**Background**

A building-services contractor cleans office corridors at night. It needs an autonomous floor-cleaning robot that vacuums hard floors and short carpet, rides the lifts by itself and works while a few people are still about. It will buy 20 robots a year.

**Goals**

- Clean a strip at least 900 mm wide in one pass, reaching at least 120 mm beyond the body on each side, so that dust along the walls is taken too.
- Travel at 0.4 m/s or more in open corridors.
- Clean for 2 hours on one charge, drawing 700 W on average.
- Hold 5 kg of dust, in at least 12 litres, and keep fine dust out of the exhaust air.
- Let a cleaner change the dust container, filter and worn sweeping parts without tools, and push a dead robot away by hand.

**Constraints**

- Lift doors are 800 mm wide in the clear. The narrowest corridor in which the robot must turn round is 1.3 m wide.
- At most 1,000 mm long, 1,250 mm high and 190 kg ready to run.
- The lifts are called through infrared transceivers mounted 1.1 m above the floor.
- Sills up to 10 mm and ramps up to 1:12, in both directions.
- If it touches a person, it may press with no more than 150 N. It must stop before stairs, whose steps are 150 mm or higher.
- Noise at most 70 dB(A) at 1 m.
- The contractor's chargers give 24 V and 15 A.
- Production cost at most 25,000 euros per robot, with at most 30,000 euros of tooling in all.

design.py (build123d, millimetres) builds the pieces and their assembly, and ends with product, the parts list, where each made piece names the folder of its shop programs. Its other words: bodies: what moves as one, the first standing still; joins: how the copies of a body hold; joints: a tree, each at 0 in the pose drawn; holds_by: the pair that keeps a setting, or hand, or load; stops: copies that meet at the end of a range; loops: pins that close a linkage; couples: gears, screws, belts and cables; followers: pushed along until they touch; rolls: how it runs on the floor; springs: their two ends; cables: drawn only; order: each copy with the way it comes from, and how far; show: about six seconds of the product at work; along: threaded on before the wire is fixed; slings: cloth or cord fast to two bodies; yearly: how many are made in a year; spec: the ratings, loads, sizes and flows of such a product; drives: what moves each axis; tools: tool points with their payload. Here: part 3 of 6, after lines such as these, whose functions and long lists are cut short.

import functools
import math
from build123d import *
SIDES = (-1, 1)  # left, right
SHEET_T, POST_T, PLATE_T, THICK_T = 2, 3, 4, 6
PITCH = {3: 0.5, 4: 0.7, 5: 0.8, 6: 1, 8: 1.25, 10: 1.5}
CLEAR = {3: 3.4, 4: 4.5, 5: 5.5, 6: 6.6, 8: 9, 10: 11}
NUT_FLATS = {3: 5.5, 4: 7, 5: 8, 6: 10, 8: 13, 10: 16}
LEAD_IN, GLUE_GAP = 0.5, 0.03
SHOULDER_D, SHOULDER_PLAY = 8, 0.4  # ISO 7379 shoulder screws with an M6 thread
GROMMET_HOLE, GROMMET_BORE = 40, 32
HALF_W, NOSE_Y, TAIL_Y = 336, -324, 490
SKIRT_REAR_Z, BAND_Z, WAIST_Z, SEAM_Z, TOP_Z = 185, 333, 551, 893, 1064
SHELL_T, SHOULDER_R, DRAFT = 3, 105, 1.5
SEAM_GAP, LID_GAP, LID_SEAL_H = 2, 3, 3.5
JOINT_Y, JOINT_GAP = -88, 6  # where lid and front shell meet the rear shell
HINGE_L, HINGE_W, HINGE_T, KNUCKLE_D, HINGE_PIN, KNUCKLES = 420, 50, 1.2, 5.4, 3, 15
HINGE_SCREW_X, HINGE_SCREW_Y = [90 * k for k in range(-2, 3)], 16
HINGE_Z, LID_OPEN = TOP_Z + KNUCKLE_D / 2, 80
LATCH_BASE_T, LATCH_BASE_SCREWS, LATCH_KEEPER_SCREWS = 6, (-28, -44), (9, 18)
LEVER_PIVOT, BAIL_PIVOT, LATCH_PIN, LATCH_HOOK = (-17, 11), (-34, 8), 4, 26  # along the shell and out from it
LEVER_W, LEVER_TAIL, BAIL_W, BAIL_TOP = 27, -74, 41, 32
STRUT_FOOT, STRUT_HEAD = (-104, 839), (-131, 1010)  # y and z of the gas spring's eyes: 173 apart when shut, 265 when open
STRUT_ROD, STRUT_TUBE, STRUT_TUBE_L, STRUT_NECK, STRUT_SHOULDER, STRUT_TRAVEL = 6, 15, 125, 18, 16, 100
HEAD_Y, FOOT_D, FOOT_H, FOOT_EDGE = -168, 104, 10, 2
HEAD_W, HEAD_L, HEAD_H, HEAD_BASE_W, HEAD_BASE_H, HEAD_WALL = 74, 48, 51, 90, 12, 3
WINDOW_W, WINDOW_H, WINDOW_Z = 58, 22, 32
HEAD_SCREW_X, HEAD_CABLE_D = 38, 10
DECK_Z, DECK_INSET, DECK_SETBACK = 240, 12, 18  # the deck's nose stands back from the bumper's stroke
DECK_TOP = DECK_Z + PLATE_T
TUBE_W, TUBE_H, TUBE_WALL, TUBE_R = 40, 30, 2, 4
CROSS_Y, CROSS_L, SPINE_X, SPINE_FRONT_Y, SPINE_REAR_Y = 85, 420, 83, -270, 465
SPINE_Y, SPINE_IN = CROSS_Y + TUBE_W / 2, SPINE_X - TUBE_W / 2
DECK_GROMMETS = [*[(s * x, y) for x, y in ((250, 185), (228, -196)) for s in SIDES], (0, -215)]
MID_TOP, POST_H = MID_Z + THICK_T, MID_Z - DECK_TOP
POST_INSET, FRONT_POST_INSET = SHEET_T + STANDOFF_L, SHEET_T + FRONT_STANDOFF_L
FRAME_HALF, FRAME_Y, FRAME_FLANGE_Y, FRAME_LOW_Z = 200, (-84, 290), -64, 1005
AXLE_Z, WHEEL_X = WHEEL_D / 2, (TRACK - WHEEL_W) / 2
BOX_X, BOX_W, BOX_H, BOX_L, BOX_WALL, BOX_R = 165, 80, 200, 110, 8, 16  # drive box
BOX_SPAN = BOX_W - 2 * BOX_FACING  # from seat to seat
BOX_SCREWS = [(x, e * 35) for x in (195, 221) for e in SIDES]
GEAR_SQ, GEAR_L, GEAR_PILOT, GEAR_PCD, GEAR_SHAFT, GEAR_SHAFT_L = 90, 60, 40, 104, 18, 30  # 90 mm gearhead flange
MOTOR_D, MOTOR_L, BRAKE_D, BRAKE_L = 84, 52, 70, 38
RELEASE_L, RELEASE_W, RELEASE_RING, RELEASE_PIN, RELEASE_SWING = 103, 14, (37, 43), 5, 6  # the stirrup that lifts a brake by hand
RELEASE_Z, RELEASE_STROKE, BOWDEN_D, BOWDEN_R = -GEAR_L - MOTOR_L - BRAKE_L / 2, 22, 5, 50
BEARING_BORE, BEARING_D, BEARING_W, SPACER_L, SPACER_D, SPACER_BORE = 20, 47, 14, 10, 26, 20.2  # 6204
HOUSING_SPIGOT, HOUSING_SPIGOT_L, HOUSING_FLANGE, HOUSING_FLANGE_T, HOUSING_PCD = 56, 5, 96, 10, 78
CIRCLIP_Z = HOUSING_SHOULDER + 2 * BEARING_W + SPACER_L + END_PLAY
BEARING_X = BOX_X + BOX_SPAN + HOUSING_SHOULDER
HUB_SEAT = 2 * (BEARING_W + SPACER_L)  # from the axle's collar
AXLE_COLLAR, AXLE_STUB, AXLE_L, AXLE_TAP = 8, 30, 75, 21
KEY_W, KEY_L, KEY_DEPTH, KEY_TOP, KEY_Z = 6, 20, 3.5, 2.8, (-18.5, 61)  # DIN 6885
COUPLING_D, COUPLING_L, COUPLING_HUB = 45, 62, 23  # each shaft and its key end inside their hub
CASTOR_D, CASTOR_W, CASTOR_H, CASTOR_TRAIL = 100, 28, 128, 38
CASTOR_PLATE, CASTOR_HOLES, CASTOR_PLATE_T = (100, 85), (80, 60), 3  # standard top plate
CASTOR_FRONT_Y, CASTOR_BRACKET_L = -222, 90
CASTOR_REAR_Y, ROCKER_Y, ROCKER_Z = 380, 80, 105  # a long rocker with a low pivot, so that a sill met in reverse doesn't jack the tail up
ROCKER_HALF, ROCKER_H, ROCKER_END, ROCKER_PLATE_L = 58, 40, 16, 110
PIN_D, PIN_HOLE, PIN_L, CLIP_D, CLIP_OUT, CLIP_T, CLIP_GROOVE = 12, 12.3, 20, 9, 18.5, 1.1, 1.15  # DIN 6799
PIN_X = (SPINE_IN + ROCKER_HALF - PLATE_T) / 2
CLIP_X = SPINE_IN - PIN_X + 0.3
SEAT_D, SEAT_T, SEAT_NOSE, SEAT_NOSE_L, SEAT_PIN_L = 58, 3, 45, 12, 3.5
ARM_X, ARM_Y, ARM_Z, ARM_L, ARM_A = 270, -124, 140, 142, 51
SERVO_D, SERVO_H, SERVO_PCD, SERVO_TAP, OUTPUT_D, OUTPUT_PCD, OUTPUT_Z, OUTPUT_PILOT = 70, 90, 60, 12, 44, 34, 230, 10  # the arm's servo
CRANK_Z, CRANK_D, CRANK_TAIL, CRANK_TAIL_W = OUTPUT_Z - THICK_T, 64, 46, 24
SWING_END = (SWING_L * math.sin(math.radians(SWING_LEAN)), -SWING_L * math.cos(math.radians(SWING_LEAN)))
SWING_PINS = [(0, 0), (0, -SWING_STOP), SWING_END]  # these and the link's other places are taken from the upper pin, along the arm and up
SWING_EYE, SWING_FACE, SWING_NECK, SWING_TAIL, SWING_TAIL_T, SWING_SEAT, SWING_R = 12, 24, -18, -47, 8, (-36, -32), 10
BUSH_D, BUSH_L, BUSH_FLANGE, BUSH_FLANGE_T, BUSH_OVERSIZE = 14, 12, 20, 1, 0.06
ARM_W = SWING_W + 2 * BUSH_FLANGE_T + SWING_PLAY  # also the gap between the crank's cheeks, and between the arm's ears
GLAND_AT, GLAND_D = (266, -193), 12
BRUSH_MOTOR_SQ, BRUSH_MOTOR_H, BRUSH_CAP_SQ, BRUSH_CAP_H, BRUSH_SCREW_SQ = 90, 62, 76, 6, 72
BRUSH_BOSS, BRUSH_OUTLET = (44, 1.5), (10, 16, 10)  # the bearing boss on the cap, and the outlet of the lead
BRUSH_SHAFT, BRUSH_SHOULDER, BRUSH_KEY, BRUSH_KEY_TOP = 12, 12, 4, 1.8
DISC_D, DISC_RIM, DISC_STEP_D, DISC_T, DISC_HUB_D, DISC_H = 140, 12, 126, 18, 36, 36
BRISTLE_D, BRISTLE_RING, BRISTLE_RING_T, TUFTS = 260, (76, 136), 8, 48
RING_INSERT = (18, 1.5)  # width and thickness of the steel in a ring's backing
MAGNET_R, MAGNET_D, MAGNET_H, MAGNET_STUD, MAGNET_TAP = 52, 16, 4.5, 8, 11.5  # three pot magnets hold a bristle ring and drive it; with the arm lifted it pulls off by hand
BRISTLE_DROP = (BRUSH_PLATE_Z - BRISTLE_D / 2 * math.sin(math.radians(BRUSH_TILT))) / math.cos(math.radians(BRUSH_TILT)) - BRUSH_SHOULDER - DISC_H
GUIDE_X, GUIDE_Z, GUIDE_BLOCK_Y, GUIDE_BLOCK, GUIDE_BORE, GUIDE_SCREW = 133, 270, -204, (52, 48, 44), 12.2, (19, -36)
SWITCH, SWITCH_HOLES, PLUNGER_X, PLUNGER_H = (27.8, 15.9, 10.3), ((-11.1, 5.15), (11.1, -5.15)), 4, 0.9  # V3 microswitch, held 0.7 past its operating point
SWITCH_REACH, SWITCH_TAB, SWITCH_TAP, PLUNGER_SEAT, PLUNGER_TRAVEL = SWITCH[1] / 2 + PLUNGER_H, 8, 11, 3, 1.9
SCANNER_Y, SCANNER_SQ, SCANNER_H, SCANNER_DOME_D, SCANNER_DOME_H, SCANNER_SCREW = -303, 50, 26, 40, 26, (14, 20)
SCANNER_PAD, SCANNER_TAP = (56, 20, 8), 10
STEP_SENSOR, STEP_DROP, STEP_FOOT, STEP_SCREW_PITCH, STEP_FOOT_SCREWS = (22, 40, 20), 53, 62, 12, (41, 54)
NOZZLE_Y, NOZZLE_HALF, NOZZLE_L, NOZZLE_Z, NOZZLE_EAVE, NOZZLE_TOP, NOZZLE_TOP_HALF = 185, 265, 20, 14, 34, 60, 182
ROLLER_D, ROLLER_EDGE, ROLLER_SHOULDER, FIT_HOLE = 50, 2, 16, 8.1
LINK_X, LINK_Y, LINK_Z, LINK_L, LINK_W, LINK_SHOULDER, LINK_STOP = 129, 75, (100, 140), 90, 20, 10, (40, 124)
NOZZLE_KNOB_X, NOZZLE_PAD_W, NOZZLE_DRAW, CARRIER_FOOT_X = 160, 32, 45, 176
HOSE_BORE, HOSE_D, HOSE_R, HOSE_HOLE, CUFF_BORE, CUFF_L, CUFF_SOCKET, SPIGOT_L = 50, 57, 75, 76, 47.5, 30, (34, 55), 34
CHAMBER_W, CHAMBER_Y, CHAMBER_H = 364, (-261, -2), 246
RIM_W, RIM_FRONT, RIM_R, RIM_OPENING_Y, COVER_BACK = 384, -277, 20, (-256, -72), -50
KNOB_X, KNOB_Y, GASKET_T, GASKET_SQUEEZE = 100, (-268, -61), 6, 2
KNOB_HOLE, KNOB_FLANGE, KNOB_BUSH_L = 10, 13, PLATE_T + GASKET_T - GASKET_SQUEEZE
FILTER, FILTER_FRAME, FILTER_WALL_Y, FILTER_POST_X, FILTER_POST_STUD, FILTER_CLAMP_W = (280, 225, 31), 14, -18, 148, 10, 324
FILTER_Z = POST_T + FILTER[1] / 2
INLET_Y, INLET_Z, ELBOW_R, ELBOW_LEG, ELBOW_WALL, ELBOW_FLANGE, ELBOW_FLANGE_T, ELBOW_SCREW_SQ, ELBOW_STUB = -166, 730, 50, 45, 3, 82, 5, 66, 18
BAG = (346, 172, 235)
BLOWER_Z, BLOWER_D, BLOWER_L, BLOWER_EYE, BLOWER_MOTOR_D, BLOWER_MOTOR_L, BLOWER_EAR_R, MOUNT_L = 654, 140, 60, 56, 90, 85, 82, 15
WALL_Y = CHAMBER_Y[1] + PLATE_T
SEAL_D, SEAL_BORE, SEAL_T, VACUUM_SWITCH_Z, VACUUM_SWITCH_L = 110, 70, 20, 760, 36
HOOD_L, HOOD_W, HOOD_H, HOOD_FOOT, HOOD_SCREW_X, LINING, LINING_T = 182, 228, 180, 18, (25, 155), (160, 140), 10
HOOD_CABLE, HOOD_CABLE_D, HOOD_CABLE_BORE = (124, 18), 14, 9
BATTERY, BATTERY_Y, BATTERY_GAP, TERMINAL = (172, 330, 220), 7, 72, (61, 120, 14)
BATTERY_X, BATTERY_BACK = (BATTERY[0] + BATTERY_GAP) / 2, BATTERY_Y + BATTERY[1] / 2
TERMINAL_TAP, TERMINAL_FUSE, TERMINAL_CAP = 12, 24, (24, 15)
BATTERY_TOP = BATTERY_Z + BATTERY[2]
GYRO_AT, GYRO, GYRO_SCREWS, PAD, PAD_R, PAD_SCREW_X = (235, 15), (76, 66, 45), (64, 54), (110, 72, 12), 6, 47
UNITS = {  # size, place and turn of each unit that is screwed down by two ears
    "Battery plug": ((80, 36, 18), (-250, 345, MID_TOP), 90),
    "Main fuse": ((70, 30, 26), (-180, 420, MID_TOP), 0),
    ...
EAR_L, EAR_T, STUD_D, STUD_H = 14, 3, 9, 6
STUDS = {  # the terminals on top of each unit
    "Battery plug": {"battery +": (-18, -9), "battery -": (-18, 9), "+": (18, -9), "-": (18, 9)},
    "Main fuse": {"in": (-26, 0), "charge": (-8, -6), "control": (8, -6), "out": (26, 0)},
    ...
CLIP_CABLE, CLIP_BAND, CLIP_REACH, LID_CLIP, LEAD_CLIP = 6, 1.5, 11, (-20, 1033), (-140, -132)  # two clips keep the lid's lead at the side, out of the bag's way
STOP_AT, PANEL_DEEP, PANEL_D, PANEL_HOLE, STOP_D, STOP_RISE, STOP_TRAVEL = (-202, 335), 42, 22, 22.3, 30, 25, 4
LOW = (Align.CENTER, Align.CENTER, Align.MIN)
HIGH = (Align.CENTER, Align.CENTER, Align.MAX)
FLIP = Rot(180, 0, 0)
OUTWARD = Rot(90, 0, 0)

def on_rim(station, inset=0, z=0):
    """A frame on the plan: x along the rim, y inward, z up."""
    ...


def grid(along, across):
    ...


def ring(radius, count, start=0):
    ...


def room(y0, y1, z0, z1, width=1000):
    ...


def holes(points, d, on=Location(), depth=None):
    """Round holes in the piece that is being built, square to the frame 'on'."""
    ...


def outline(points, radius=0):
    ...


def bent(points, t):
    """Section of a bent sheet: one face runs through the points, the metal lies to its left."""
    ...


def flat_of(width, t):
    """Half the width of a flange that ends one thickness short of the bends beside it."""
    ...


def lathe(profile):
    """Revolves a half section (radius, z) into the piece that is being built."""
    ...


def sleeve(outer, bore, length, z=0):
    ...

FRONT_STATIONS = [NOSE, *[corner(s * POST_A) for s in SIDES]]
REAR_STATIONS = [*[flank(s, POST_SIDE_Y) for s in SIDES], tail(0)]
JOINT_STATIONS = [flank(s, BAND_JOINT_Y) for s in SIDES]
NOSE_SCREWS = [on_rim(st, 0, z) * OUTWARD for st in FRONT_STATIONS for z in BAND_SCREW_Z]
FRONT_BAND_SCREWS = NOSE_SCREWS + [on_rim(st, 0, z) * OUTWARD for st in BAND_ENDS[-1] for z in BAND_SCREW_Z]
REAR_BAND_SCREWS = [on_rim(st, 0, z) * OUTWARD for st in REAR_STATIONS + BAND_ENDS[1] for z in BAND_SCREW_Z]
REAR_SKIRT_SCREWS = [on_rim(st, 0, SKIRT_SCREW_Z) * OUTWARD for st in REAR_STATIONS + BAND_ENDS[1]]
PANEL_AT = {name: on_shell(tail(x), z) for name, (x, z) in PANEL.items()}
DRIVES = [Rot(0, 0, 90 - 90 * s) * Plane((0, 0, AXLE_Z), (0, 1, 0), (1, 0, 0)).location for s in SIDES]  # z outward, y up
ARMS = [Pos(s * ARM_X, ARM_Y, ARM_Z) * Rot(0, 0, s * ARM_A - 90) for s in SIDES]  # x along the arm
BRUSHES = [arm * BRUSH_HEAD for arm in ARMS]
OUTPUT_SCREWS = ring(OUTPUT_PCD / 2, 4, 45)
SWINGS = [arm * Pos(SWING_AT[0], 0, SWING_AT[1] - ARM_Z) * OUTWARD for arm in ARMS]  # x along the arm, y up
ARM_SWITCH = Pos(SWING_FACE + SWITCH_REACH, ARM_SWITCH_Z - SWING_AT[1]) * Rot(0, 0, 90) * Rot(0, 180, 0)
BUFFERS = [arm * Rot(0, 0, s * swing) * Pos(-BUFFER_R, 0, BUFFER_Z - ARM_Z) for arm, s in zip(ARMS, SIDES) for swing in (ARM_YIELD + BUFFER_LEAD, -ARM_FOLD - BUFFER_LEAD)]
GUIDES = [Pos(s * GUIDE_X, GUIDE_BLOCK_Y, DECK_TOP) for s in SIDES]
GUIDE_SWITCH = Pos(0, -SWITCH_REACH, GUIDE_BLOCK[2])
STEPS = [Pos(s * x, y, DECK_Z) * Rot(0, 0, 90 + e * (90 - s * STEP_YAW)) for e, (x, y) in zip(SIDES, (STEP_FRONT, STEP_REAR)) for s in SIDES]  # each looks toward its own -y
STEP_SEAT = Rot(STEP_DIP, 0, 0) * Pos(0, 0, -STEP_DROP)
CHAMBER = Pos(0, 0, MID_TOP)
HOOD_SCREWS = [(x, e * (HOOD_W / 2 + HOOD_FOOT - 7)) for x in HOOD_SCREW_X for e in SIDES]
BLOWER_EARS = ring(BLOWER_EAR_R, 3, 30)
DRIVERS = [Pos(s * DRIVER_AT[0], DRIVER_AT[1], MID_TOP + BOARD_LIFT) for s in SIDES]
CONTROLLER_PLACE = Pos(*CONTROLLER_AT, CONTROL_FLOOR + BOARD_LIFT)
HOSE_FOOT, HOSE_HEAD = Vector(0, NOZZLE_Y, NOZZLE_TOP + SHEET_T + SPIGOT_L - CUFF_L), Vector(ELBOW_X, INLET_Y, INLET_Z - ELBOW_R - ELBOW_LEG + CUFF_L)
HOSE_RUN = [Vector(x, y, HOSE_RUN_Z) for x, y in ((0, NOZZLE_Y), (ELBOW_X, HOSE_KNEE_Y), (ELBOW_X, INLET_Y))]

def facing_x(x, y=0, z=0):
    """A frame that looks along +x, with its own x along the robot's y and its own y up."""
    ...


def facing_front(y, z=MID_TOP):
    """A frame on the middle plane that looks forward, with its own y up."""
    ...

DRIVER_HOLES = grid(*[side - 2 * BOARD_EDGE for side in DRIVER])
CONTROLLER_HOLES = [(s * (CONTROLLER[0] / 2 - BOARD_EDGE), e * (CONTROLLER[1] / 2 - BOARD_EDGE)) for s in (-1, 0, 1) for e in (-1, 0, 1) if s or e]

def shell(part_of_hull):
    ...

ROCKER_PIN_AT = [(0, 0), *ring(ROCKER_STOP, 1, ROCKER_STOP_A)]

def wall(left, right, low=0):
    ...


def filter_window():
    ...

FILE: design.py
def filter_frame(width, t):
    with BuildPart() as frame:
        with BuildSketch():
            RectangleRounded(width, FILTER[1], 4)
            add(filter_window(), mode=Mode.SUBTRACT)
        extrude(amount=t)
    return frame.part


def make_filter_gasket():
    return filter_frame(FILTER[0], GASKET_T)


def make_filter_clamp():
    """Presses the cell onto its gasket; the middle bar keeps the bag off the pleats."""
    with BuildPart() as clamp:
        add(filter_frame(FILTER_CLAMP_W, PLATE_T))
        Box(FILTER_FRAME, FILTER[1], PLATE_T, align=LOW)
        holes([(s * FILTER_POST_X, 0) for s in SIDES], CLEAR[6] + 0.4)
    return clamp.part


def make_blower_wall():
    half = CHAMBER_W / 2 + PLATE_T
    with BuildPart() as plate:
        add(wall(-half, half))
        holes([(0, BLOWER_Z - MID_TOP)], BLOWER_EYE + 4)
        holes(BLOWER_EARS, 4, Pos(0, BLOWER_Z - MID_TOP))
        holes([(0, VACUUM_SWITCH_Z - MID_TOP)], 8)
    return plate.part


def cover_sheet(t, hole, back=COVER_BACK):
    with BuildPart() as sheet:
        with BuildSketch():
            with Locations((0, (RIM_FRONT + back) / 2)):
                Rectangle(RIM_W, back - RIM_FRONT)
            fillet(vertices().group_by(Axis.Y)[0], RIM_R)
            fillet(vertices().group_by(Axis.Y)[-1], 4)
        extrude(amount=t)
        holes([(s * KNOB_X, y) for s in SIDES for y in KNOB_Y], hole)
    return sheet.part


def make_box_rim():
    """Open over the bag, a roof over the filter."""
    with BuildPart() as rim:
        add(cover_sheet(PLATE_T, KNOB_HOLE, WALL_Y))
        with BuildSketch(Plane((0, sum(RIM_OPENING_Y) / 2, 0))):
            RectangleRounded(CHAMBER_W, RIM_OPENING_Y[1] - RIM_OPENING_Y[0], 4)
        extrude(amount=PLATE_T, mode=Mode.SUBTRACT)
    return rim.part


def make_box_cover():
    return cover_sheet(PLATE_T, CLEAR[6] + 0.4)


def make_cover_gasket():
    return cover_sheet(GASKET_T, KNOB_HOLE + 1)


def make_knob_bush():
    """Takes a knob's thread, and stops the cover when the gasket is squeezed by a third."""
    r = KNOB_HOLE / 2 - GLUE_GAP
    with BuildPart() as bush:
        lathe([(0, -SHEET_T), (KNOB_FLANGE / 2, -SHEET_T), (KNOB_FLANGE / 2, 0), (r, 0), (r, KNOB_BUSH_L - LEAD_IN), (r - LEAD_IN, KNOB_BUSH_L), (0, KNOB_BUSH_L)])
        holes([(0, 0)], 6)
    return bush.part


def make_inlet_elbow():
    """Origin on the flange's face; the stub points along +x into the bag, the leg hangs down."""
    bend = -ELBOW_FLANGE_T - ELBOW_R
    with BuildPart() as elbow:
        with BuildSketch(Plane.YZ):
            RectangleRounded(ELBOW_FLANGE, ELBOW_FLANGE, 8)
        extrude(amount=-ELBOW_FLANGE_T)
        with BuildLine() as path:
            Line((ELBOW_STUB, 0, 0), (-ELBOW_FLANGE_T, 0, 0))
            TangentArc((-ELBOW_FLANGE_T, 0, 0), (bend, 0, -ELBOW_R), tangent=(-1, 0, 0))
            Line((bend, 0, -ELBOW_R), (bend, 0, -ELBOW_R - ELBOW_LEG))
        for d, mode in ((HOSE_BORE, Mode.ADD), (HOSE_BORE - 2 * ELBOW_WALL, Mode.SUBTRACT)):
            with BuildSketch(Plane.YZ.offset(ELBOW_STUB)):
                Circle(d / 2)
            sweep(path=path.wire(), mode=mode)
        holes(grid(ELBOW_SCREW_SQ, ELBOW_SCREW_SQ), CLEAR[4], facing_x(0), 2 * ELBOW_FLANGE_T)
    return elbow.part


def make_blower_seal():
    return sleeve(SEAL_D, SEAL_BORE, SEAL_T)


def make_silencer_hood():
    half, foot = HOOD_W / 2, HOOD_W / 2 + HOOD_FOOT
    with BuildPart() as hood:
        hat = bent([(foot, SHEET_T), (half, SHEET_T), (half, HOOD_H), (-half, HOOD_H), (-half, SHEET_T), (-foot, SHEET_T)], SHEET_T)
        extrude(Plane.YZ * hat, HOOD_L / 2 + flat_of(HOOD_L, SHEET_T), dir=(1, 0, 0))
        extrude(Plane.XZ * bent([(HOOD_L, 0), (HOOD_L, HOOD_H), (0, HOOD_H)], SHEET_T), flat_of(HOOD_W, SHEET_T), both=True)
        holes(HOOD_SCREWS, CLEAR[4], depth=2 * SHEET_T)
        holes([HOOD_CABLE], HOOD_CABLE_D, Pos(0, -half) * OUTWARD, 2 * SHEET_T)
    return hood.part


def make_silencer_lining():
    with BuildPart() as pad:
        with BuildSketch():
            RectangleRounded(*LINING, 4)
        extrude(amount=LINING_T)
    return pad.part


# ---------------------------------------------------------------- Bought parts


def screw(d, length, head, socket, socket_depth):
    """Origin under the head, shank toward -z; head is the head's half section."""
    top, tip = head[-1][1], 0.6 * PITCH.get(d, 1)
    with BuildPart() as part:
        lathe([(0, -length), (d / 2 - tip, -length), (d / 2, tip - length), (d / 2, 0), *head, (0, top)])
        with BuildSketch(Plane.XY.offset(top)):
            RegularPolygon(socket / 2, 6, major_radius=False)
        extrude(amount=-socket_depth, mode=Mode.SUBTRACT)
    return part.part


@functools.cache
def cap_screw(d, length):
    r, key = {3: (2.75, 2.5), 4: (3.5, 3), 5: (4.25, 4), 6: (5, 5), 8: (6.5, 6)}[d]
    return screw(d, length, [(r, 0), (r, 0.9 * d), (0.9 * r, d)], key, 0.55 * d)


@functools.cache
def button_screw(d, length):
    return screw(d, length, [(0.95 * d, 0), (0.95 * d, 0.08 * d), (0.75 * d, 0.33 * d), (0.39 * d, 0.55 * d)], 0.6 * d, 0.3 * d)


@functools.cache
def pan_screw(d, length):
    return screw(d, length, [(0.93 * d, 0), (0.93 * d, 0.36 * d), (0.53 * d, 0.75 * d)], 0.6 * d, 0.4 * d)


@functools.cache
def shoulder_screw(length):
    """ISO 7379, 8 mm shoulder on M6; origin where the shoulder seats."""
    r = SHOULDER_D / 2
    return screw(6, 11, [(r, 0), (r, length), (6.5, length), (6.5, length + 5), (6, length + 5.5)], 4, 3)


@functools.cache
def lock_nut(d):
    flats, height = NUT_FLATS[d], {3: 4, 4: 5, 5: 6.2, 6: 7, 8: 9.2, 10: 11}[d]
    with BuildPart() as nut:
        with BuildSketch():
            RegularPolygon(flats / 2, 6, major_radius=False)
        extrude(amount=0.74 * height)
        Cylinder(0.46 * flats, height, align=LOW)
        Hole(d / 2)
    return nut.part


def thin_nut(d):
    with BuildPart() as nut:
        with BuildSketch():
            RegularPolygon(NUT_FLATS[d] / 2, 6, major_radius=False)
        extrude(amount=d / 2)
        Hole(d / 2)
    return nut.part


@functools.cache
def standoff(d, length, stud):
    """Hexagon standoff on z = 0, its stud below, its tapped end above."""
    with BuildPart() as part:
        with BuildSketch():
            RegularPolygon(NUT_FLATS[d] / 2, 6, major_radius=False)
        extrude(amount=length)
        Cylinder(d / 2, stud, align=HIGH)
        holes([(0, 0)], d, Pos(0, 0, length), 2 * d)
    return part.part


@functools.cache
def grommet(t, hole=GROMMET_HOLE, opening=GROMMET_BORE):
    with BuildPart() as part:
        bore, waist, lip = opening / 2, hole / 2, hole / 2 + min(2.5, hole / 8)
        lathe([(bore, -3), (waist, -3), (lip, -1), (lip, 0), (waist, 0), (waist, t), (lip, t), (lip, t + 1), (waist, t + 3), (bore, t + 3)])
    return part.part


def p_clip(d, band, width, reach, screw_d):
    """Its foot lies on z = 0; what it holds runs along y."""
    r = d / 2 + band
    with BuildPart() as clip:
        with Locations((-width / 2, 0, 0)):
            Box(reach + width / 2, width, band, align=(Align.MIN, Align.CENTER, Align.MIN))
        with Locations(Pos(reach, 0, r) * OUTWARD):
            Cylinder(r, width)
            Hole(d / 2)
        holes([(0, 0)], CLEAR[screw_d])
    return clip.part


def make_lead_clip():
    """Its self-adhesive foot lies on z = 0; the cable runs along x."""
    r = CLIP_CABLE / 2 + CLIP_BAND
    with BuildPart() as clip:
        Box(20, 20, CLIP_BAND, align=LOW)
        with Locations(facing_x(0, 0, r)):
            Cylinder(r, 10)
            Hole(CLIP_CABLE / 2)
    return clip.part


def make_lid_bush():
    with BuildPart() as bush:
        lathe([(3.5, -2), (7, -2), (7, 0), (HEAD_CABLE_D / 2 + 0.2, 0), (HEAD_CABLE_D / 2 + 0.2, PLATE_T + SHELL_T), (3.5, PLATE_T + SHELL_T)])
    return bush.part


@functools.cache
def make_parallel_key():
    with BuildPart() as key:
        with BuildSketch(Plane((0, 0, 0), (0, 0, 1), (1, 0, 0))):
            SlotOverall(KEY_L, KEY_W)
        extrude(amount=KEY_W)
    return key.part


def split_ring(outer, bore, t, mouth):
    with BuildPart() as clip:
        add(sleeve(outer, bore, t))
        Box(outer, mouth, t, align=(Align.MIN, Align.CENTER, Align.MIN), mode=Mode.SUBTRACT)
    return clip.part


def make_link_bush():
    with BuildPart() as bush:
        add(sleeve(BUSH_FLANGE, PIN_D + 0.06, BUSH_FLANGE_T))
        add(sleeve(BUSH_D + BUSH_OVERSIZE, PIN_D + 0.06, BUSH_L, BUSH_FLANGE_T - BUSH_L))
    return bush.part


def make_arm_servo():
    """Stands on z = 0; its output reaches down through the deck."""
    with BuildPart() as servo:
        Cylinder(SERVO_D / 2, SERVO_H / 2, align=LOW)
        Cylinder(SERVO_D / 2 - 4, SERVO_H, align=LOW)
        chamfer(servo.edges().group_by(Axis.Z)[-1], 2)
        holes([(0, 0)], OUTPUT_D + 0.1, depth=SERVO_TAP)
        holes(ring(SERVO_PCD / 2, 4, 45), 4, depth=SERVO_TAP)
    return servo.part


def make_arm_servo_output():
    face = Pos(0, 0, OUTPUT_Z - DECK_TOP)
    with BuildPart() as output:
        with Locations(face):
            Cylinder(OUTPUT_D / 2, DECK_TOP - OUTPUT_Z + SERVO_TAP, align=LOW)
            Cylinder(OUTPUT_PILOT / 2, PLATE_T, align=HIGH)
        holes(OUTPUT_SCREWS, 4, face, SERVO_TAP)
    return output.part


def make_cable_gland():
    with BuildPart() as gland:
        r = GLAND_D / 2
        lathe([(3.1, -10), (r, -10), (r, 0), (7.5, 0), (7.5, 16), (5, 21), (3.1, 21)])
        with BuildSketch():
            RegularPolygon(7.5, 6, major_radius=False)
            Circle(r, mode=Mode.SUBTRACT)
        extrude(amount=5)
    return gland.part


def make_gland_nut():
    with BuildPart() as nut:
        with BuildSketch():
            RegularPolygon(9, 6, major_radius=False)
        extrude(amount=5)
        Hole(GLAND_D / 2)
    return nut.part


def make_wheel_gearmotor():
    """Gearhead, brushless motor and the cap over brake and encoder, behind the flange face."""
    with BuildPart() as motor:
        with BuildSketch():
            RectangleRounded(GEAR_SQ, GEAR_SQ, 6)
        extrude(amount=-GEAR_L)
        Cylinder(MOTOR_D / 2, GEAR_L + MOTOR_L, align=HIGH)
        Cylinder(BRAKE_D / 2, GEAR_L + MOTOR_L + BRAKE_L, align=HIGH)
        Cylinder(GEAR_PILOT / 2 - 0.02, 4, align=LOW)
        with Locations((0, MOTOR_D / 2, -GEAR_L - MOTOR_L / 2)):
            Box(24, 16, 36)
        holes(ring(GEAR_PCD / 2, 4, 45), 8.5)
        holes([(0, 0)], GEAR_SHAFT + 0.1, depth=20)
        for s in SIDES:
            holes([(0, 0)], RELEASE_PIN + 0.1, facing_x(s * BRAKE_D / 2, 0, RELEASE_Z), 7)
    return motor.part


def make_brake_lever():
    """The gearmotor's hand release: a stirrup over the brake, with an eye for the Bowden cable."""
    inner, outer = RELEASE_RING
    with BuildPart() as stirrup:
        with BuildSketch():
            Circle(outer)
            Rectangle(RELEASE_W, RELEASE_L + RELEASE_W / 2, align=(Align.CENTER, Align.MIN))
            Circle(inner, mode=Mode.SUBTRACT)
            with Locations((0, -RELEASE_PIN)):
                Rectangle(2 * outer, outer, align=(Align.CENTER, Align.MAX), mode=Mode.SUBTRACT)
        extrude(amount=THICK_T / 2, both=True)
        with Locations(*[facing_x(s * BRAKE_D / 2) for s in SIDES]):
            Cylinder(RELEASE_PIN / 2, 12)
        holes([(0, RELEASE_L)], BOWDEN_D + 0.2)
    return stirrup.part

def make_wheel_gearmotor_shaft():
    with BuildPart() as shaft:
        with Locations((0, 0, -20)):
            Cylinder(GEAR_SHAFT / 2, GEAR_SHAFT_L + 20, align=LOW)
        add(make_parallel_key().moved(Pos(GEAR_SHAFT / 2 - KEY_DEPTH, 0, GEAR_SHAFT_L - KEY_L / 2 - 1)))
    return shaft.part


def make_coupling():
    with BuildPart() as coupling:
        Cylinder(COUPLING_D / 2, COUPLING_L, align=LOW)
        for z in (COUPLING_HUB, COUPLING_L - COUPLING_HUB - 2):
            add(sleeve(2 * COUPLING_D, COUPLING_D - 6, 2, z), mode=Mode.SUBTRACT)
        Hole(GEAR_SHAFT / 2)
        Box(GEAR_SHAFT / 2 + KEY_TOP, KEY_W, COUPLING_L, align=(Align.MIN, Align.CENTER, Align.MIN), mode=Mode.SUBTRACT)
    return coupling.part


def make_castor_plate():
    with BuildPart() as plate:
        with BuildSketch():
            RectangleRounded(*CASTOR_PLATE, 8)
        extrude(amount=-CASTOR_PLATE_T)
        Cylinder(32, 12, align=HIGH)
        holes(grid(*CASTOR_HOLES), CLEAR[8])
        holes([(0, 0)], 16.1, Pos(0, 0, -12), 8)
    return plate.part


def make_castor_fork():
    """The wheel's axle lies toward -y; a guard covers the tread's top."""
    axle = (-CASTOR_TRAIL, CASTOR_D / 2 - CASTOR_H)
    with BuildPart() as fork:
        extrude(Plane.YZ * outline([(26, -13), (-68, -13), (-78, -24), (-78, -44), (-52, -52), (-48, -90), (-28, -90), (20, -36)], 5), 20.5, both=True)
        extrude(Plane.YZ * outline([(23, -16), (-67, -16), (-75.5, -25), (-75.5, -42), (-100, -42), (-100, -100), (40, -100)]), 18, both=True, mode=Mode.SUBTRACT)
        with Locations((0, 0, -12)):
            Cylinder(30, 4, align=HIGH)
            Cylinder(8, 7.5, align=LOW)
        with Locations(facing_x(0, *axle)):
            Cylinder(5, 47)
    return fork.part


def make_castor_wheel():
    hub, web, rim, tread = 17.5, 5, CASTOR_D / 2 - 12, CASTOR_W / 2
    half = [(5.05, hub), (14, hub), (14, web), (rim, web), (rim, tread), (CASTOR_D / 2 - 5, tread), (CASTOR_D / 2, tread - 5)]
    with BuildPart() as wheel:
        lathe(half + [(r, -z) for r, z in half[::-1]])
    return wheel.part


def make_brush_gearmotor():
    with BuildPart() as motor:
        with BuildSketch():
            RectangleRounded(BRUSH_MOTOR_SQ, BRUSH_MOTOR_SQ, 6)
        extrude(amount=BRUSH_MOTOR_H)
        chamfer(motor.edges().group_by(Axis.Z)[-1], 2)
        with BuildSketch():
            RectangleRounded(BRUSH_CAP_SQ, BRUSH_CAP_SQ, 6)
        extrude(amount=BRUSH_MOTOR_H + BRUSH_CAP_H)
        fillet(motor.edges().group_by(Axis.Z)[-1], 3)
        with Locations((0, 0, BRUSH_MOTOR_H + BRUSH_CAP_H)):
            Cylinder(BRUSH_BOSS[0] / 2, BRUSH_BOSS[1], align=LOW)
        with Locations((-BRUSH_CAP_SQ / 2, 0, BRUSH_MOTOR_H)):
            Box(*BRUSH_OUTLET, align=LOW)
        Cylinder(GEAR_PILOT / 2, 3, align=HIGH)
        holes(grid(BRUSH_SCREW_SQ, BRUSH_SCREW_SQ), 6, depth=12)
        holes([(0, 0)], 20.1, depth=10)
    return motor.part


def make_brush_gearmotor_shaft():
    end = -BRUSH_SHOULDER - DISC_H
    with BuildPart() as shaft:
        lathe([(0, 10), (10, 10), (10, -BRUSH_SHOULDER), (BRUSH_SHAFT / 2, -BRUSH_SHOULDER), (BRUSH_SHAFT / 2, end + LEAD_IN), (BRUSH_SHAFT / 2 - LEAD_IN, end), (0, end)])
        with Locations((BRUSH_SHAFT / 2, 0, end + 4)):
            Box(3, BRUSH_KEY - 0.04, 25, align=LOW)
        holes([(0, 0)], 6, Pos(0, 0, end), 16)
    return shaft.part


def make_bristle_ring():
    """Nylon tufts that splay from a backing ring down to the floor; its steel insert is the floor of the magnets' pockets."""
    bore, rim, tip = BRISTLE_RING[0] / 2, BRISTLE_RING[1] / 2, BRISTLE_D / 2
    with BuildPart() as bristles:
        lathe([(bore, 0), (rim, 0), (tip - 3, 9 - BRISTLE_DROP), (tip, -BRISTLE_DROP), (tip - 16, -BRISTLE_DROP), (rim - 6, -BRISTLE_RING_T), (bore, -BRISTLE_RING_T)])
        with BuildSketch():
            with PolarLocations(tip, TUFTS, 180 / TUFTS):
                Rectangle(BRISTLE_D / 3, 1)
        extrude(amount=-2 * BRISTLE_DROP, mode=Mode.SUBTRACT)
        holes(ring(MAGNET_R, 3), MAGNET_D + 0.3, depth=MAGNET_H)
        add(make_ring_insert(), mode=Mode.SUBTRACT)
    return bristles.part


def make_ring_insert():
    return sleeve(2 * MAGNET_R + RING_INSERT[0], 2 * MAGNET_R - RING_INSERT[0], RING_INSERT[1], -MAGNET_H - RING_INSERT[1])


def make_brush_magnet():
    """Origin where its stud seats."""
    with BuildPart() as magnet:
        Cylinder(MAGNET_D / 2, MAGNET_H, align=LOW)
        Cylinder(2.5, MAGNET_STUD, align=HIGH)
    return magnet.part


def make_battery():
    with BuildPart() as battery:
        with BuildSketch():
            RectangleRounded(*BATTERY[:2], 8)
        extrude(amount=BATTERY[2])
        fillet(battery.edges().group_by(Axis.Z)[0], 3)
        with Locations(*[(TERMINAL[0], e * TERMINAL[1], BATTERY[2]) for e in SIDES]):
            Cylinder(9, TERMINAL[2], align=LOW)
        holes([(TERMINAL[0], e * TERMINAL[1]) for e in SIDES], 8, Pos(0, 0, BATTERY[2] + TERMINAL[2]), TERMINAL_TAP)
    return battery.part


def make_terminal_fuse():
    with BuildPart() as fuse:
        Box(TERMINAL_FUSE, TERMINAL_FUSE, TERMINAL_FUSE, align=LOW)
        fillet(fuse.edges().filter_by(Axis.Z), 3)
        Cylinder(4, TERMINAL_TAP - 2, align=HIGH)
    return fuse.part


def make_terminal_bolt():
    """Bolt, washers and lug under a cap that also covers the post; origin on the post's face."""
    r, top = TERMINAL_CAP[0] / 2, TERMINAL_CAP[1]
    with BuildPart() as bolt:
        lathe([(0, 2 - TERMINAL_TAP), (4, 2 - TERMINAL_TAP), (4, 0), (9.5, 0), (9.5, 2 - TERMINAL[2]), (r, 2 - TERMINAL[2]), (r, top - 3), (r - 3, top), (0, top)])
    return bolt.part


def make_hose():
    socket = Vector(0, 0, CUFF_SOCKET[0])
    with BuildPart() as hose:
        with BuildLine() as path:
            corners = [HOSE_FOOT + socket, *HOSE_RUN, HOSE_HEAD - socket]
            start = corners[0]
            for before, at, after in zip(corners, corners[1:], corners[2:]):
                inward, onward = (at - before).normalized(), (after - at).normalized()
                reach = HOSE_R * math.tan(math.radians(inward.get_angle(onward)) / 2)
                Line(start, at - inward * reach)
                start = TangentArc(at - inward * reach, at + onward * reach, tangent=inward) @ 1
            Line(start, corners[-1])
        with BuildSketch(Plane(corners[0])):
            Circle(HOSE_D / 2)
            Circle(HOSE_BORE / 2, mode=Mode.SUBTRACT)
        sweep(path=path.wire())
    return hose.part


def make_hose_cuff():
    """One end is stretched over a spigot, the hose is bonded into the other."""
    bore, hose, (floor, end) = CUFF_BORE / 2, HOSE_D / 2, CUFF_SOCKET
    with BuildPart() as cuff:
        lathe([(bore, 0), (hose, 0), (hose, floor - 6), (hose + 3, floor - 3), (hose + 3, end), (hose + GLUE_GAP, end), (hose + GLUE_GAP, floor), (bore, floor)])
    return cuff.part


def make_hose_clip():
    with BuildPart() as clip:
        add(sleeve(HOSE_D + 1.4, HOSE_D, 12, -6))
        with Locations(Pos(0, HOSE_D / 2 + 5.3) * Rot(0, 90, 0)):
            Cylinder(5, 24)
    return clip.part


def make_dust_bag():
    """Origin on the collar's face, on the inlet's axis."""
    down = INLET_Z - MID_TOP - POST_T - 5 - BAG[2] / 2
    with BuildPart() as bag:
        with Locations((BAG[0] / 2 + 2, 0, -down)):
            Box(BAG[0] - 4, BAG[1], BAG[2])
        fillet(bag.edges(), 20)
        add(offset(bag.part, -1.5, mode=Mode.PRIVATE), mode=Mode.SUBTRACT)
        with BuildSketch(Plane.YZ):
            RectangleRounded(110, 110, 10)
        extrude(amount=5)
        holes([(0, 0)], HOSE_BORE - 1.5, facing_x(0), 10)
    return bag.part


def make_fine_filter():
    width, height, t = FILTER
    with BuildPart() as panel:
        Box(width, height, t, align=LOW)
        fillet(panel.edges().filter_by(Axis.Z), 3)
        with Locations(*[(20 * k + 10 * (s > 0), 0, t * (s > 0)) for s in SIDES for k in range(-6, 6 + (s < 0))]):
            Box(7, height - 2 * FILTER_FRAME, 2 * (t - 4), mode=Mode.SUBTRACT)  # pleats
    return panel.part


def make_blower():
    with BuildPart() as blower:
        Cylinder(BLOWER_D / 2, BLOWER_L, align=LOW)
        chamfer(blower.edges().group_by(Axis.Z)[-1], 2)
        with BuildSketch():
            with PolarLocations(BLOWER_EAR_R - 8, 3, 30):
                SlotCenterToCenter(16, 16)
        extrude(amount=EAR_T)
        with Locations((0, 0, 11)):
            Cylinder(BLOWER_D / 2 - 2, BLOWER_L - 15, align=LOW, mode=Mode.SUBTRACT)
        with Locations((0, 0, BLOWER_L / 2)):
            Cylinder(BLOWER_MOTOR_D / 2, BLOWER_L / 2 + BLOWER_MOTOR_L, align=LOW)
        holes([(0, 0)], BLOWER_EYE, depth=12)
        holes([(0, 0)], 10.1, Pos(0, 0, BLOWER_L / 2), 20)
        holes(ring(56, 9), 20, Pos(0, 0, BLOWER_L), 6)
        holes(BLOWER_EARS, CLEAR[4], depth=2 * EAR_T)
    return blower.part


def make_blower_impeller():
    with BuildPart() as impeller:
        with Locations((0, 0, BLOWER_L / 2 - 4)):
            Cylinder(BLOWER_D / 2 - 12, 2, align=LOW)
            Cylinder(5, 24, align=LOW)
        with BuildSketch(Plane.XY.offset(BLOWER_L / 2 - 4)):
            with PolarLocations(38, 9):
                Rectangle(36, 1.5, rotation=35)
        extrude(amount=-13)
    return impeller.part


def make_blower_mount():
    with BuildPart() as mount:
        Cylinder(MOUNT_L / 2, MOUNT_L, align=LOW)
        with Locations((0, 0, MOUNT_L / 2)):
            Cylinder(2, MOUNT_L + 20)
    return mount.part


def star_knob(stud):
    with BuildPart() as knob:
        with BuildSketch(Plane.XY.offset(10)):
            Circle(16)
            with PolarLocations(18, 7):
                Circle(5, mode=Mode.SUBTRACT)
        extrude(amount=10)
        Cylinder(7, 10, align=LOW)
        Cylinder(3, stud, align=HIGH)
    return knob.part


def make_lip_screw():
    """A high knurled thumb screw; origin under its collar."""
    with BuildPart() as thumb:
        lathe([(0, -8), (1.6, -8), (2, -7.6), (2, 0), (4, 0), (4, 6), (7.5, 6), (8, 6.5), (8, 9), (7.5, 9.5), (0, 9.5)])
    return thumb.part


def make_vacuum_switch():
    with BuildPart() as switch:
        with BuildSketch():
            RegularPolygon(12, 6, major_radius=False)
        extrude(amount=8)
        Cylinder(11, VACUUM_SWITCH_L, align=LOW)
        Cylinder(4, 8, align=HIGH)
    return switch.part


def plunger_shape(reach, play=0):
    with BuildPart() as pin:
        with Locations((PLUNGER_X, PLUNGER_SEAT, SWITCH[2] / 2)):
            Box(3 + play, SWITCH[1] / 2 + reach - PLUNGER_SEAT, 4 + play, align=(Align.CENTER, Align.MIN, Align.CENTER))
            Box(5 + play, 1 + PLUNGER_TRAVEL * (play > 0), 6 + play, align=(Align.CENTER, Align.MIN, Align.CENTER))
    return pin.part


@functools.cache
def make_microswitch():
    """Lying on z = 0; its plunger, drawn pressed, points along +y."""
    with BuildPart() as switch:
        with BuildSketch():
            RectangleRounded(*SWITCH[:2], 2)
        extrude(amount=SWITCH[2])
        add(plunger_shape(PLUNGER_H, 0.1), mode=Mode.SUBTRACT)
        with Locations(*[(x, -SWITCH[1] / 2, SWITCH[2] / 2) for x in (-6, 3)]):
            Box(0.8, SWITCH_TAB, 4.8, align=(Align.CENTER, Align.MAX, Align.CENTER))
        holes(SWITCH_HOLES, 3.2)
    return switch.part


def make_scanner():
    with BuildPart() as scanner:
        with BuildSketch():
            RectangleRounded(SCANNER_SQ, SCANNER_SQ, 4)
        extrude(amount=-SCANNER_H)
        holes([(s * SCANNER_SCREW[0], SCANNER_SCREW[1]) for s in SIDES], 3, depth=SCANNER_TAP)
    return scanner.part


def make_scanner_window():
    with BuildPart() as dome:
        Cone(SCANNER_DOME_D / 2 - 2, SCANNER_DOME_D / 2, SCANNER_DOME_H, align=HIGH)
        fillet(dome.edges().group_by(Axis.Z)[0], 5)
    return dome.part


def make_step_sensor():
    """Its back lies on y = 0, and it looks toward -y."""
    with BuildPart() as sensor:
        Box(*STEP_SENSOR, align=(Align.CENTER, Align.MAX, Align.CENTER))
        fillet(sensor.edges().filter_by(Axis.Y), 3)
        holes([(s * 5, 0) for s in SIDES], 8, Pos(0, -STEP_SENSOR[1]) * OUTWARD, 1.5)  # lenses
        holes([(0, e * STEP_SCREW_PITCH / 2) for e in SIDES], 3, OUTWARD, 8)
    return sensor.part


def make_optical_link():
    with BuildPart() as link:
        Box(HEAD_W - 4 * HEAD_WALL - 2, HEAD_L - 2 * HEAD_WALL - SHEET_T - 2, HEAD_H - HEAD_WALL - 2, align=LOW)
        holes([(s * 14, WINDOW_Z) for s in SIDES], 12, Pos(0, HEAD_WALL + SHEET_T / 2 + 1 - HEAD_L / 2) * OUTWARD, 2)  # lenses
    return link.part


def make_gyro():
    with BuildPart() as gyro:
        with BuildSketch():
            RectangleRounded(*GYRO[:2], 4)
        extrude(amount=PLATE_T)
        with BuildSketch():
            RectangleRounded(GYRO_SCREWS[0] - 10, GYRO[1], 8)
        extrude(amount=GYRO[2])
        holes(grid(*GYRO_SCREWS), CLEAR[4])
    return gyro.part


def unit(name):
    length, width, height = UNITS[name][0]
    with BuildPart() as part:
        Box(length, width, height, align=LOW)
        chamfer(part.edges().group_by(Axis.Z)[-1], 2)
        Box(length + 2 * EAR_L, min(width, 24), EAR_T, align=LOW)
        holes([(s * (length + EAR_L) / 2, 0) for s in SIDES], CLEAR[4])
        with Locations(*[(x, y, height) for x, y in STUDS[name].values()]):
            Cylinder(STUD_D / 2, STUD_H, align=LOW)
    return part.part


def panel_device(front):
    """A device for a 22 mm panel hole; front is the half section of what stands outside."""
    with BuildPart() as device:
        lathe([(0, -PANEL_DEEP), (10, -PANEL_DEEP), (10, -14), (PANEL_D / 2, -14), (PANEL_D / 2, 0), *front])
    return device.part


def make_stop_button():
    return panel_device([(14, 0), (14, 9), (6.1, 9), (6.1, 6), (8.1, 6), (8.1, 4 - STOP_TRAVEL), (0, 4 - STOP_TRAVEL)])


def make_stop_button_head():
    with BuildPart() as head:
        lathe([(0, 4), (8, 4), (8, 6), (6, 6), (6, 9 + STOP_TRAVEL), (STOP_D / 2, 9 + STOP_TRAVEL), (STOP_D / 2, STOP_RISE - 5), (STOP_D / 2 - 5, STOP_RISE - 1), (0, STOP_RISE)])
    return head.part


def make_key_switch():
    with BuildPart() as switch:
        add(panel_device([(14.5, 0), (14.5, 3), (10, 8), (0, 8)]))
        with Locations((0, 0, 8)):
            Box(2, 9, 4, mode=Mode.SUBTRACT)
    return switch.part


def make_start_button():
    return panel_device([(14.5, 0), (14.5, 8), (11, 8), (11, 7), (0, 7)])


def make_charge_socket():
    return panel_device([(14.5, 0), (14.5, 3), (9, 3), (9, -10), (0, -10)])


def make_sounder():
    return panel_device([(14.5, 0), (14.5, 3), (13, 3), (13, 9), (10, 12), (0, 12)])


def make_sonar():
    return panel_device([(14, 0), (13, 2), (8, 2), (8, 1), (0, 1)])


def make_release_handle():
    """The guide of a pull knob, with the Bowden cable's way through its back."""
    with BuildPart() as guide:
        add(panel_device([(14.5, 0), (14.5, 2), (4.1, 2), (4.1, 0), (7.1, 0), (7.1, -RELEASE_STROKE - 2), (0, -RELEASE_STROKE - 2)]))
        Hole(BOWDEN_D / 2 + 0.1)
    return guide.part


def make_release_knob():
    with BuildPart() as knob:
        lathe([(0, -RELEASE_STROKE - 2), (7, -RELEASE_STROKE - 2), (7, -RELEASE_STROKE), (4, -RELEASE_STROKE), (4, 4), (15, 9), (15, 12), (0, 13)])
    return knob.part


def hinge_leaf(side):
    """One leaf of the piano hinge about the x axis; the rear leaf (side 1) carries the pin."""
    step = HINGE_L / KNUCKLES
    with BuildPart() as leaf:
        with Locations((0, side * (HINGE_W + KNUCKLE_D + 1) / 4, -KNUCKLE_D / 2)):
            Box(HINGE_L, (HINGE_W - KNUCKLE_D - 1) / 2, HINGE_T, align=LOW)
        for k in range(side < 0, KNUCKLES, 2):
            x = (k + 0.5) * step - HINGE_L / 2
            with Locations(facing_x(x)):
                Cylinder(KNUCKLE_D / 2, step - 0.4)
            with Locations((x, side * (KNUCKLE_D / 2 - 0.2), -KNUCKLE_D / 2)):
                Box(step - 0.4, 3, HINGE_T, align=LOW)
        with Locations(facing_x(0)):
            Cylinder(HINGE_PIN / 2 + 0.05 * (side < 0), HINGE_L, mode=Mode.ADD if side > 0 else Mode.SUBTRACT)
        holes([(x, side * HINGE_SCREW_Y) for x in HINGE_SCREW_X], CLEAR[4])
    return leaf.part


def make_latch_base():
    with BuildPart() as base:
        with Locations((0, -30, 0)):
            Box(18, 42, LATCH_BASE_T, align=LOW)
        with Locations((0, LEVER_PIVOT[0], 0)):
            Box(18, 7, LEVER_PIVOT[1], align=LOW)
        with Locations(facing_x(0, *LEVER_PIVOT)):
            Cylinder(3.5, 18)
            Cylinder(LATCH_PIN / 2, LEVER_W)
        holes([(0, y) for y in LATCH_BASE_SCREWS], 3)
    return base.part


def make_latch_lever():
    y, z = LEVER_PIVOT
    with BuildPart() as lever:
        with BuildSketch(Plane.XY.offset(z - 7)):
            with Locations((0, (y + LEVER_TAIL) / 2)):
                Rectangle(LEVER_W, y - LEVER_TAIL)
            fillet(vertices().group_by(Axis.Y)[0], LEVER_W / 2 - 1)
        extrude(amount=14)
        with Locations(facing_x(0, y, z)):
            Cylinder(7, LEVER_W)
        with Locations(facing_x(0, *BAIL_PIVOT)):
            Cylinder(LATCH_PIN / 2, BAIL_W)
        with Locations((0, y, z + 4.5)):
            Box(18.4, 78, 20, align=HIGH, mode=Mode.SUBTRACT)
        holes([(0, 0)], LATCH_PIN + 0.1, facing_x(0, y, z))
    return lever.part


def make_latch_bail():
    y, z = BAIL_PIVOT
    gap = LEVER_W + 0.6
    with BuildPart() as bail:
        extrude(Plane.XY.offset(2) * outline([(-BAIL_W / 2, y - 7), (BAIL_W / 2, y - 7), (BAIL_W / 2, -6), (16, BAIL_TOP), (-16, BAIL_TOP), (-BAIL_W / 2, -6)], 4), 12)
        split(bisect_by=Plane((0, y - 3, 2), z_dir=(0, 1, 1)))
        with BuildSketch():
            with Locations((0, -30)):
                SlotOverall(76, gap, rotation=90)
        extrude(amount=20, mode=Mode.SUBTRACT)
        with Locations((0, LATCH_HOOK, 0)):
            Box(24, 40, z + 1, align=(Align.CENTER, Align.MAX, Align.MIN), mode=Mode.SUBTRACT)
        holes([(0, 0)], LATCH_PIN + 0.1, facing_x(0, y, z))
    return bail.part


def make_latch_keeper():
    with BuildPart() as keeper:
        with Locations((0, LATCH_HOOK, 0)):
            Box(18, 22, SHEET_T, align=(Align.CENTER, Align.MAX, Align.MIN))
            Box(18, 4, BAIL_PIVOT[1], align=(Align.CENTER, Align.MAX, Align.MIN))
        holes([(0, y) for y in LATCH_KEEPER_SCREWS], CLEAR[3])
    return keeper.part


def make_lid_seal():
    return shell(room(2 * NOSE_Y, JOINT_Y - JOINT_GAP / 2, SEAM_Z - LID_GAP / 2, SEAM_Z - LID_GAP / 2 + LID_SEAL_H))


STRUT_X = FRAME_HALF + STRUT_SHOULDER / 2
STRUT_SHUT = Vector(0, *STRUT_HEAD) - Vector(0, *STRUT_FOOT)
STRUT_OPEN = (Vector(0, *STRUT_HEAD) - Vector(0, JOINT_Y, HINGE_Z)).rotate(Axis.X, -LID_OPEN) + Vector(0, JOINT_Y, HINGE_Z) - Vector(0, *STRUT_FOOT)
STRUT_STROKE, STRUT_MOUTH = STRUT_OPEN.length - STRUT_SHUT.length, STRUT_SHUT.length - STRUT_NECK - STRUT_TUBE_L
STRUT = Plane((STRUT_X, *STRUT_FOOT), (1, 0, 0), STRUT_SHUT).location


def strut_part(profile, eye_z):
    with BuildPart() as part:
        lathe(profile)
        with Locations(facing_x(0, 0, eye_z)):
            Cylinder(8, STRUT_SHOULDER - SHOULDER_PLAY)
        holes([(0, 0)], FIT_HOLE, facing_x(0, 0, eye_z))
    return part.part


def make_gas_spring_rod():
    r, piston = STRUT_ROD / 2, STRUT_MOUTH + 10 + STRUT_STROKE
    return strut_part([(0, 6), (r, 6), (r, piston), (5.5, piston), (5.5, piston + 6), (0, piston + 6)], 0)


def make_gas_spring_tube():
    r, mouth, end, eye = STRUT_TUBE / 2, STRUT_MOUTH, STRUT_MOUTH + STRUT_TUBE_L, STRUT_SHUT.length
    floor = mouth + 16 + STRUT_TRAVEL
    return strut_part([(3.05, mouth), (r, mouth), (r, end), (3, end), (3, eye - 6), (0, eye - 6), (0, floor), (5.55, floor), (5.55, mouth + 10), (3.05, mouth + 10)], eye)


# ---------------------------------------------------------------- Where every copy stands (left before right)


def lift(z):
    return Pos(0, 0, z)


def at_points(points, z=0, on=Location()):
    return [on * Pos(x, y, z) for x, y in points]


def under(places, t):
    """Nuts behind a wall that is t thick."""
    return [at * lift(-t) * FLIP for at in places]


def sideways(side, x, y, z):
    """A frame whose z looks out to that side."""
    return Plane((side * x, y, z), (0, 1, 0), (side, 0, 0)).location


AXLES = [drive * lift(BEARING_X) for drive in DRIVES]
CASTOR_PLATES = [Pos(0, CASTOR_FRONT_Y, CASTOR_H), Pos(0, CASTOR_REAR_Y, CASTOR_H) * Rot(0, 0, 90)]
CASTOR_FORKS = [Pos(0, y, CASTOR_H) for y in (CASTOR_FRONT_Y, CASTOR_REAR_Y)]
CASTOR_AXLES = [facing_x(0, y - CASTOR_TRAIL, CASTOR_D / 2) for y in (CASTOR_FRONT_Y, CASTOR_REAR_Y)]
ROCKER_PINS = [facing_x(s * PIN_X, ROCKER_Y + y, ROCKER_Z + z) for y, z in ROCKER_PIN_AT for s in SIDES]
BRAKE_LEVERS = [drive * lift(BOX_X + RELEASE_Z) for drive in DRIVES]
CRANKS = [arm * lift(CRANK_Z - ARM_Z) for arm in ARMS]
FLOATS = [swing * Pos(*SWING_END) for swing in SWINGS]
ARM_PINS = [swing * Pos(*p) for swing in SWINGS for p in SWING_PINS]
ARM_SEATS = [swing * Pos(*SWING_SEAT) * Rot(-90, 0, 0) for swing in SWINGS]
ARM_SWITCH_PAIRS = [swing * ARM_SWITCH * lift(s * (SWITCH[2] - ARM_W / 2)) for swing, s in zip(SWINGS, SIDES)]  # on the inboard cheek
ARM_SWITCHES = [pair * lift(k * SWITCH[2]) for pair in ARM_SWITCH_PAIRS for k in (-1, 0)]
ARM_SWITCH_SCREWS = [pair * Pos(*p) * Rot(90 + 90 * s, 0, 0) * lift(SWITCH[2] + PLATE_T) for pair, s in zip(ARM_SWITCH_PAIRS, SIDES) for p in SWITCH_HOLES]
STEP_SEATS = [step * STEP_SEAT for step in STEPS]
DISCS = [head * lift(-BRUSH_SHOULDER - DISC_H) for head in BRUSHES]
NOZZLE = Pos(0, NOZZLE_Y)
NOZZLE_HALVES = [NOZZLE * Rot(0, 0, 90 - 90 * s) for s in SIDES]
NOZZLE_FACES = [NOZZLE * Rot(0, 0, turn) * Pos(0, -NOZZLE_L / 2) * OUTWARD for turn in (0, 180)]
ROLLERS = [sideways(s, NOZZLE_HALF, NOZZLE_Y, ROLLER_D / 2) for s in SIDES]
CUFFS = [Pos(HOSE_FOOT), Pos(HOSE_HEAD) * FLIP]
RODS = [Pos(s * GUIDE_X, GUIDE_BLOCK_Y, GUIDE_Z) * OUTWARD for s in SIDES]
BUMPER_SWITCHES = [guide * GUIDE_SWITCH * lift(k * SWITCH[2]) for guide in GUIDES for k in (0, 1)]
BLOWER_WALL = facing_front(WALL_Y, BLOWER_Z) * Rot(0, 180, 0)
VACUUM_SWITCH = BLOWER_WALL * Pos(0, VACUUM_SWITCH_Z - BLOWER_Z)
FILTER_SEAT = facing_front(FILTER_WALL_Y, MID_TOP + FILTER_Z)
FILTER_POSTS = [FILTER_SEAT * Pos(s * FILTER_POST_X, 0) for s in SIDES]
ELBOW = Pos(-CHAMBER_W / 2 - PLATE_T, INLET_Y, INLET_Z)
COVER_Z = CHAMBER_H + KNOB_BUSH_L
HEAD = Pos(0, HEAD_Y, TOP_Z + FOOT_H)
STOP = Pos(*STOP_AT, TOP_Z)
COVER_SCREWS = FRONT_BAND_SCREWS + REAR_BAND_SCREWS + REAR_SKIRT_SCREWS
SIDE_SCREWS = COVER_SCREWS[len(NOSE_SCREWS):]
BOARD_POSTS = [at * Pos(*p) for at in DRIVERS for p in DRIVER_HOLES] + [CONTROLLER_PLACE * Pos(*p) for p in CONTROLLER_HOLES]
PANEL_DEVICES = [STOP, *PANEL_AT.values()]
LINK_SCREWS = [sideways(s, LINK_X, y, z) for y in (LINK_Y, LINK_Y + LINK_L) for s in SIDES for z in LINK_Z]
LINK_STOPS = [sideways(s, LINK_X, LINK_Y + LINK_STOP[0], LINK_STOP[1]) for s in SIDES]
STRUT_SCREWS = [facing_x(FRAME_HALF, *eye) for eye in (STRUT_FOOT, STRUT_HEAD)]
GUIDE_SCREWS = [guide * Pos(s * GUIDE_SCREW[0], GUIDE_SCREW[1]) for guide in GUIDES for s in SIDES]
KNOBS = [CHAMBER * Pos(s * KNOB_X, y) for s in SIDES for y in KNOB_Y]
FRAME_CLIP = Plane((PLATE_T - FRAME_HALF, *LID_CLIP), (0, 0, -1), (1, 0, 0)).location
*LINK_POLES, MINUS_POLE, PLUS_POLE = [Pos(s * (BATTERY_X + TERMINAL[0]), BATTERY_Y + e * TERMINAL[1], BATTERY_TOP + TERMINAL[2]) for e in SIDES for s in SIDES]
NOZZLE_PADS = [NOZZLE * Pos(s * NOZZLE_KNOB_X, 0, NOZZLE_TOP) for s in SIDES]
WASHER_T, SMALL_WASHER_T = 1.5, 0.5
HERE = [Location()]

PLACES = {
    "Deck": [lift(DECK_Z)],
    "Cross tube": [Pos(0, s * CROSS_Y, DECK_Z - TUBE_H / 2) for s in SIDES],
    "Front spine": [Pos(s * SPINE_X, (SPINE_FRONT_Y - SPINE_Y) / 2, DECK_Z - TUBE_H / 2) * Rot(0, 0, 90) for s in SIDES],
    "Rear spine": [Pos(s * SPINE_X, (SPINE_REAR_Y + SPINE_Y) / 2, DECK_Z - TUBE_H / 2) * Rot(0, 0, 90) for s in SIDES],
    "Castor bracket": CASTOR_PLATES[:1],
    "Rocker cheek": [facing_x(s * (SPINE_IN - PLATE_T / 2), ROCKER_Y, ROCKER_Z) for s in SIDES],
    "Link hanger": [facing_x(s * (LINK_X - PLATE_T / 2)) for s in SIDES],
    "Buffer post": BUFFERS,
    "Battery tray": [Pos(s * BATTERY_X, BATTERY_Y, DECK_TOP) for s in SIDES],
    "Post": [on_rim(st, inset, DECK_TOP) for stations, inset in ((FRONT_STATIONS, FRONT_POST_INSET), (REAR_STATIONS, POST_INSET)) for st in stations],
    "Joint post": [on_rim(st, POST_INSET, DECK_TOP) for st in JOINT_STATIONS],
    "Front skirt": HERE,
    "Skirt stay": [facing_x(s * (SPINE_X + (TUBE_W + PLATE_T) / 2)) for s in SIDES],
    "Deck grommet": at_points(DECK_GROMMETS, DECK_Z),
    # castors
    "Castor plate": CASTOR_PLATES,
    "Castor fork": CASTOR_FORKS,
    "Castor wheel": CASTOR_AXLES,
    "Castor screw": [at * FLIP for plate in CASTOR_PLATES for at in at_points(grid(*CASTOR_HOLES), -CASTOR_PLATE_T, plate)],
    "Castor nut": [at for plate, t in zip(CASTOR_PLATES, (PLATE_T, THICK_T)) for at in at_points(grid(*CASTOR_HOLES), t, plate)],
    "Rocker": [facing_x(s * (ROCKER_HALF - PLATE_T / 2), ROCKER_Y, ROCKER_Z) for s in SIDES],
    "Rocker plate": CASTOR_FORKS[1:],
    "Rocker pin": ROCKER_PINS,
    "Rocker clip": [pin * lift(z) * Rot(0, 0, 90) for pin in ROCKER_PINS for z in (-CLIP_X - CLIP_T, CLIP_X)],
    "Spring seat": [Pos(0, CASTOR_REAR_Y, CASTOR_H + THICK_T), Pos(0, CASTOR_REAR_Y, DECK_Z) * FLIP],
    "Castor spring": [Pos(0, CASTOR_REAR_Y, CASTOR_H + THICK_T + SEAT_T)],
    # wheel drives
    "Drive box": [drive * lift(BOX_X) for drive in DRIVES],
    "Drive box screw": [Pos(s * x, y, DECK_TOP) for s in SIDES for x, y in BOX_SCREWS],
    "Wheel gearmotor": [drive * lift(BOX_X) for drive in DRIVES],
    "Wheel gearmotor shaft": [drive * lift(BOX_X) for drive in DRIVES],
    "Brake lever": BRAKE_LEVERS,
    "Gearmotor screw": [at * FLIP for drive in DRIVES for at in at_points(ring(GEAR_PCD / 2, 4, 45), BOX_X - GEAR_L, drive)],
    "Coupling": [axle * lift(-AXLE_COLLAR - COUPLING_L) for axle in AXLES],
    "Bearing housing": [drive * lift(BOX_X + BOX_SPAN) for drive in DRIVES],

    "Housing screw": [at for drive in DRIVES for at in at_points(ring(HOUSING_PCD / 2, 4, 45), BOX_X + BOX_SPAN + HOUSING_FLANGE_T, drive)],
    "Axle": AXLES,
    "Axle key": [axle * Pos(d / 2 - KEY_DEPTH, 0, z) for axle in AXLES for z, d in zip(KEY_Z, (GEAR_SHAFT, BEARING_BORE))],
    "Bearing inner ring": [axle * lift(z) for axle in AXLES for z in (0, BEARING_W + SPACER_L)],
    "Bearing outer ring": [axle * lift(z) for axle in AXLES for z in (0, BEARING_W + SPACER_L)],
    "Bearing spacer": [axle * lift(z) for axle in AXLES for z in (BEARING_W, HUB_SEAT - SPACER_L)],
    "Bearing circlip": [drive * lift(BOX_X + BOX_SPAN + CIRCLIP_Z) for drive in DRIVES],
    "Wheel hub": [drive * lift(WHEEL_X) for drive in DRIVES],
    "Tyre": [drive * lift(WHEEL_X) for drive in DRIVES],
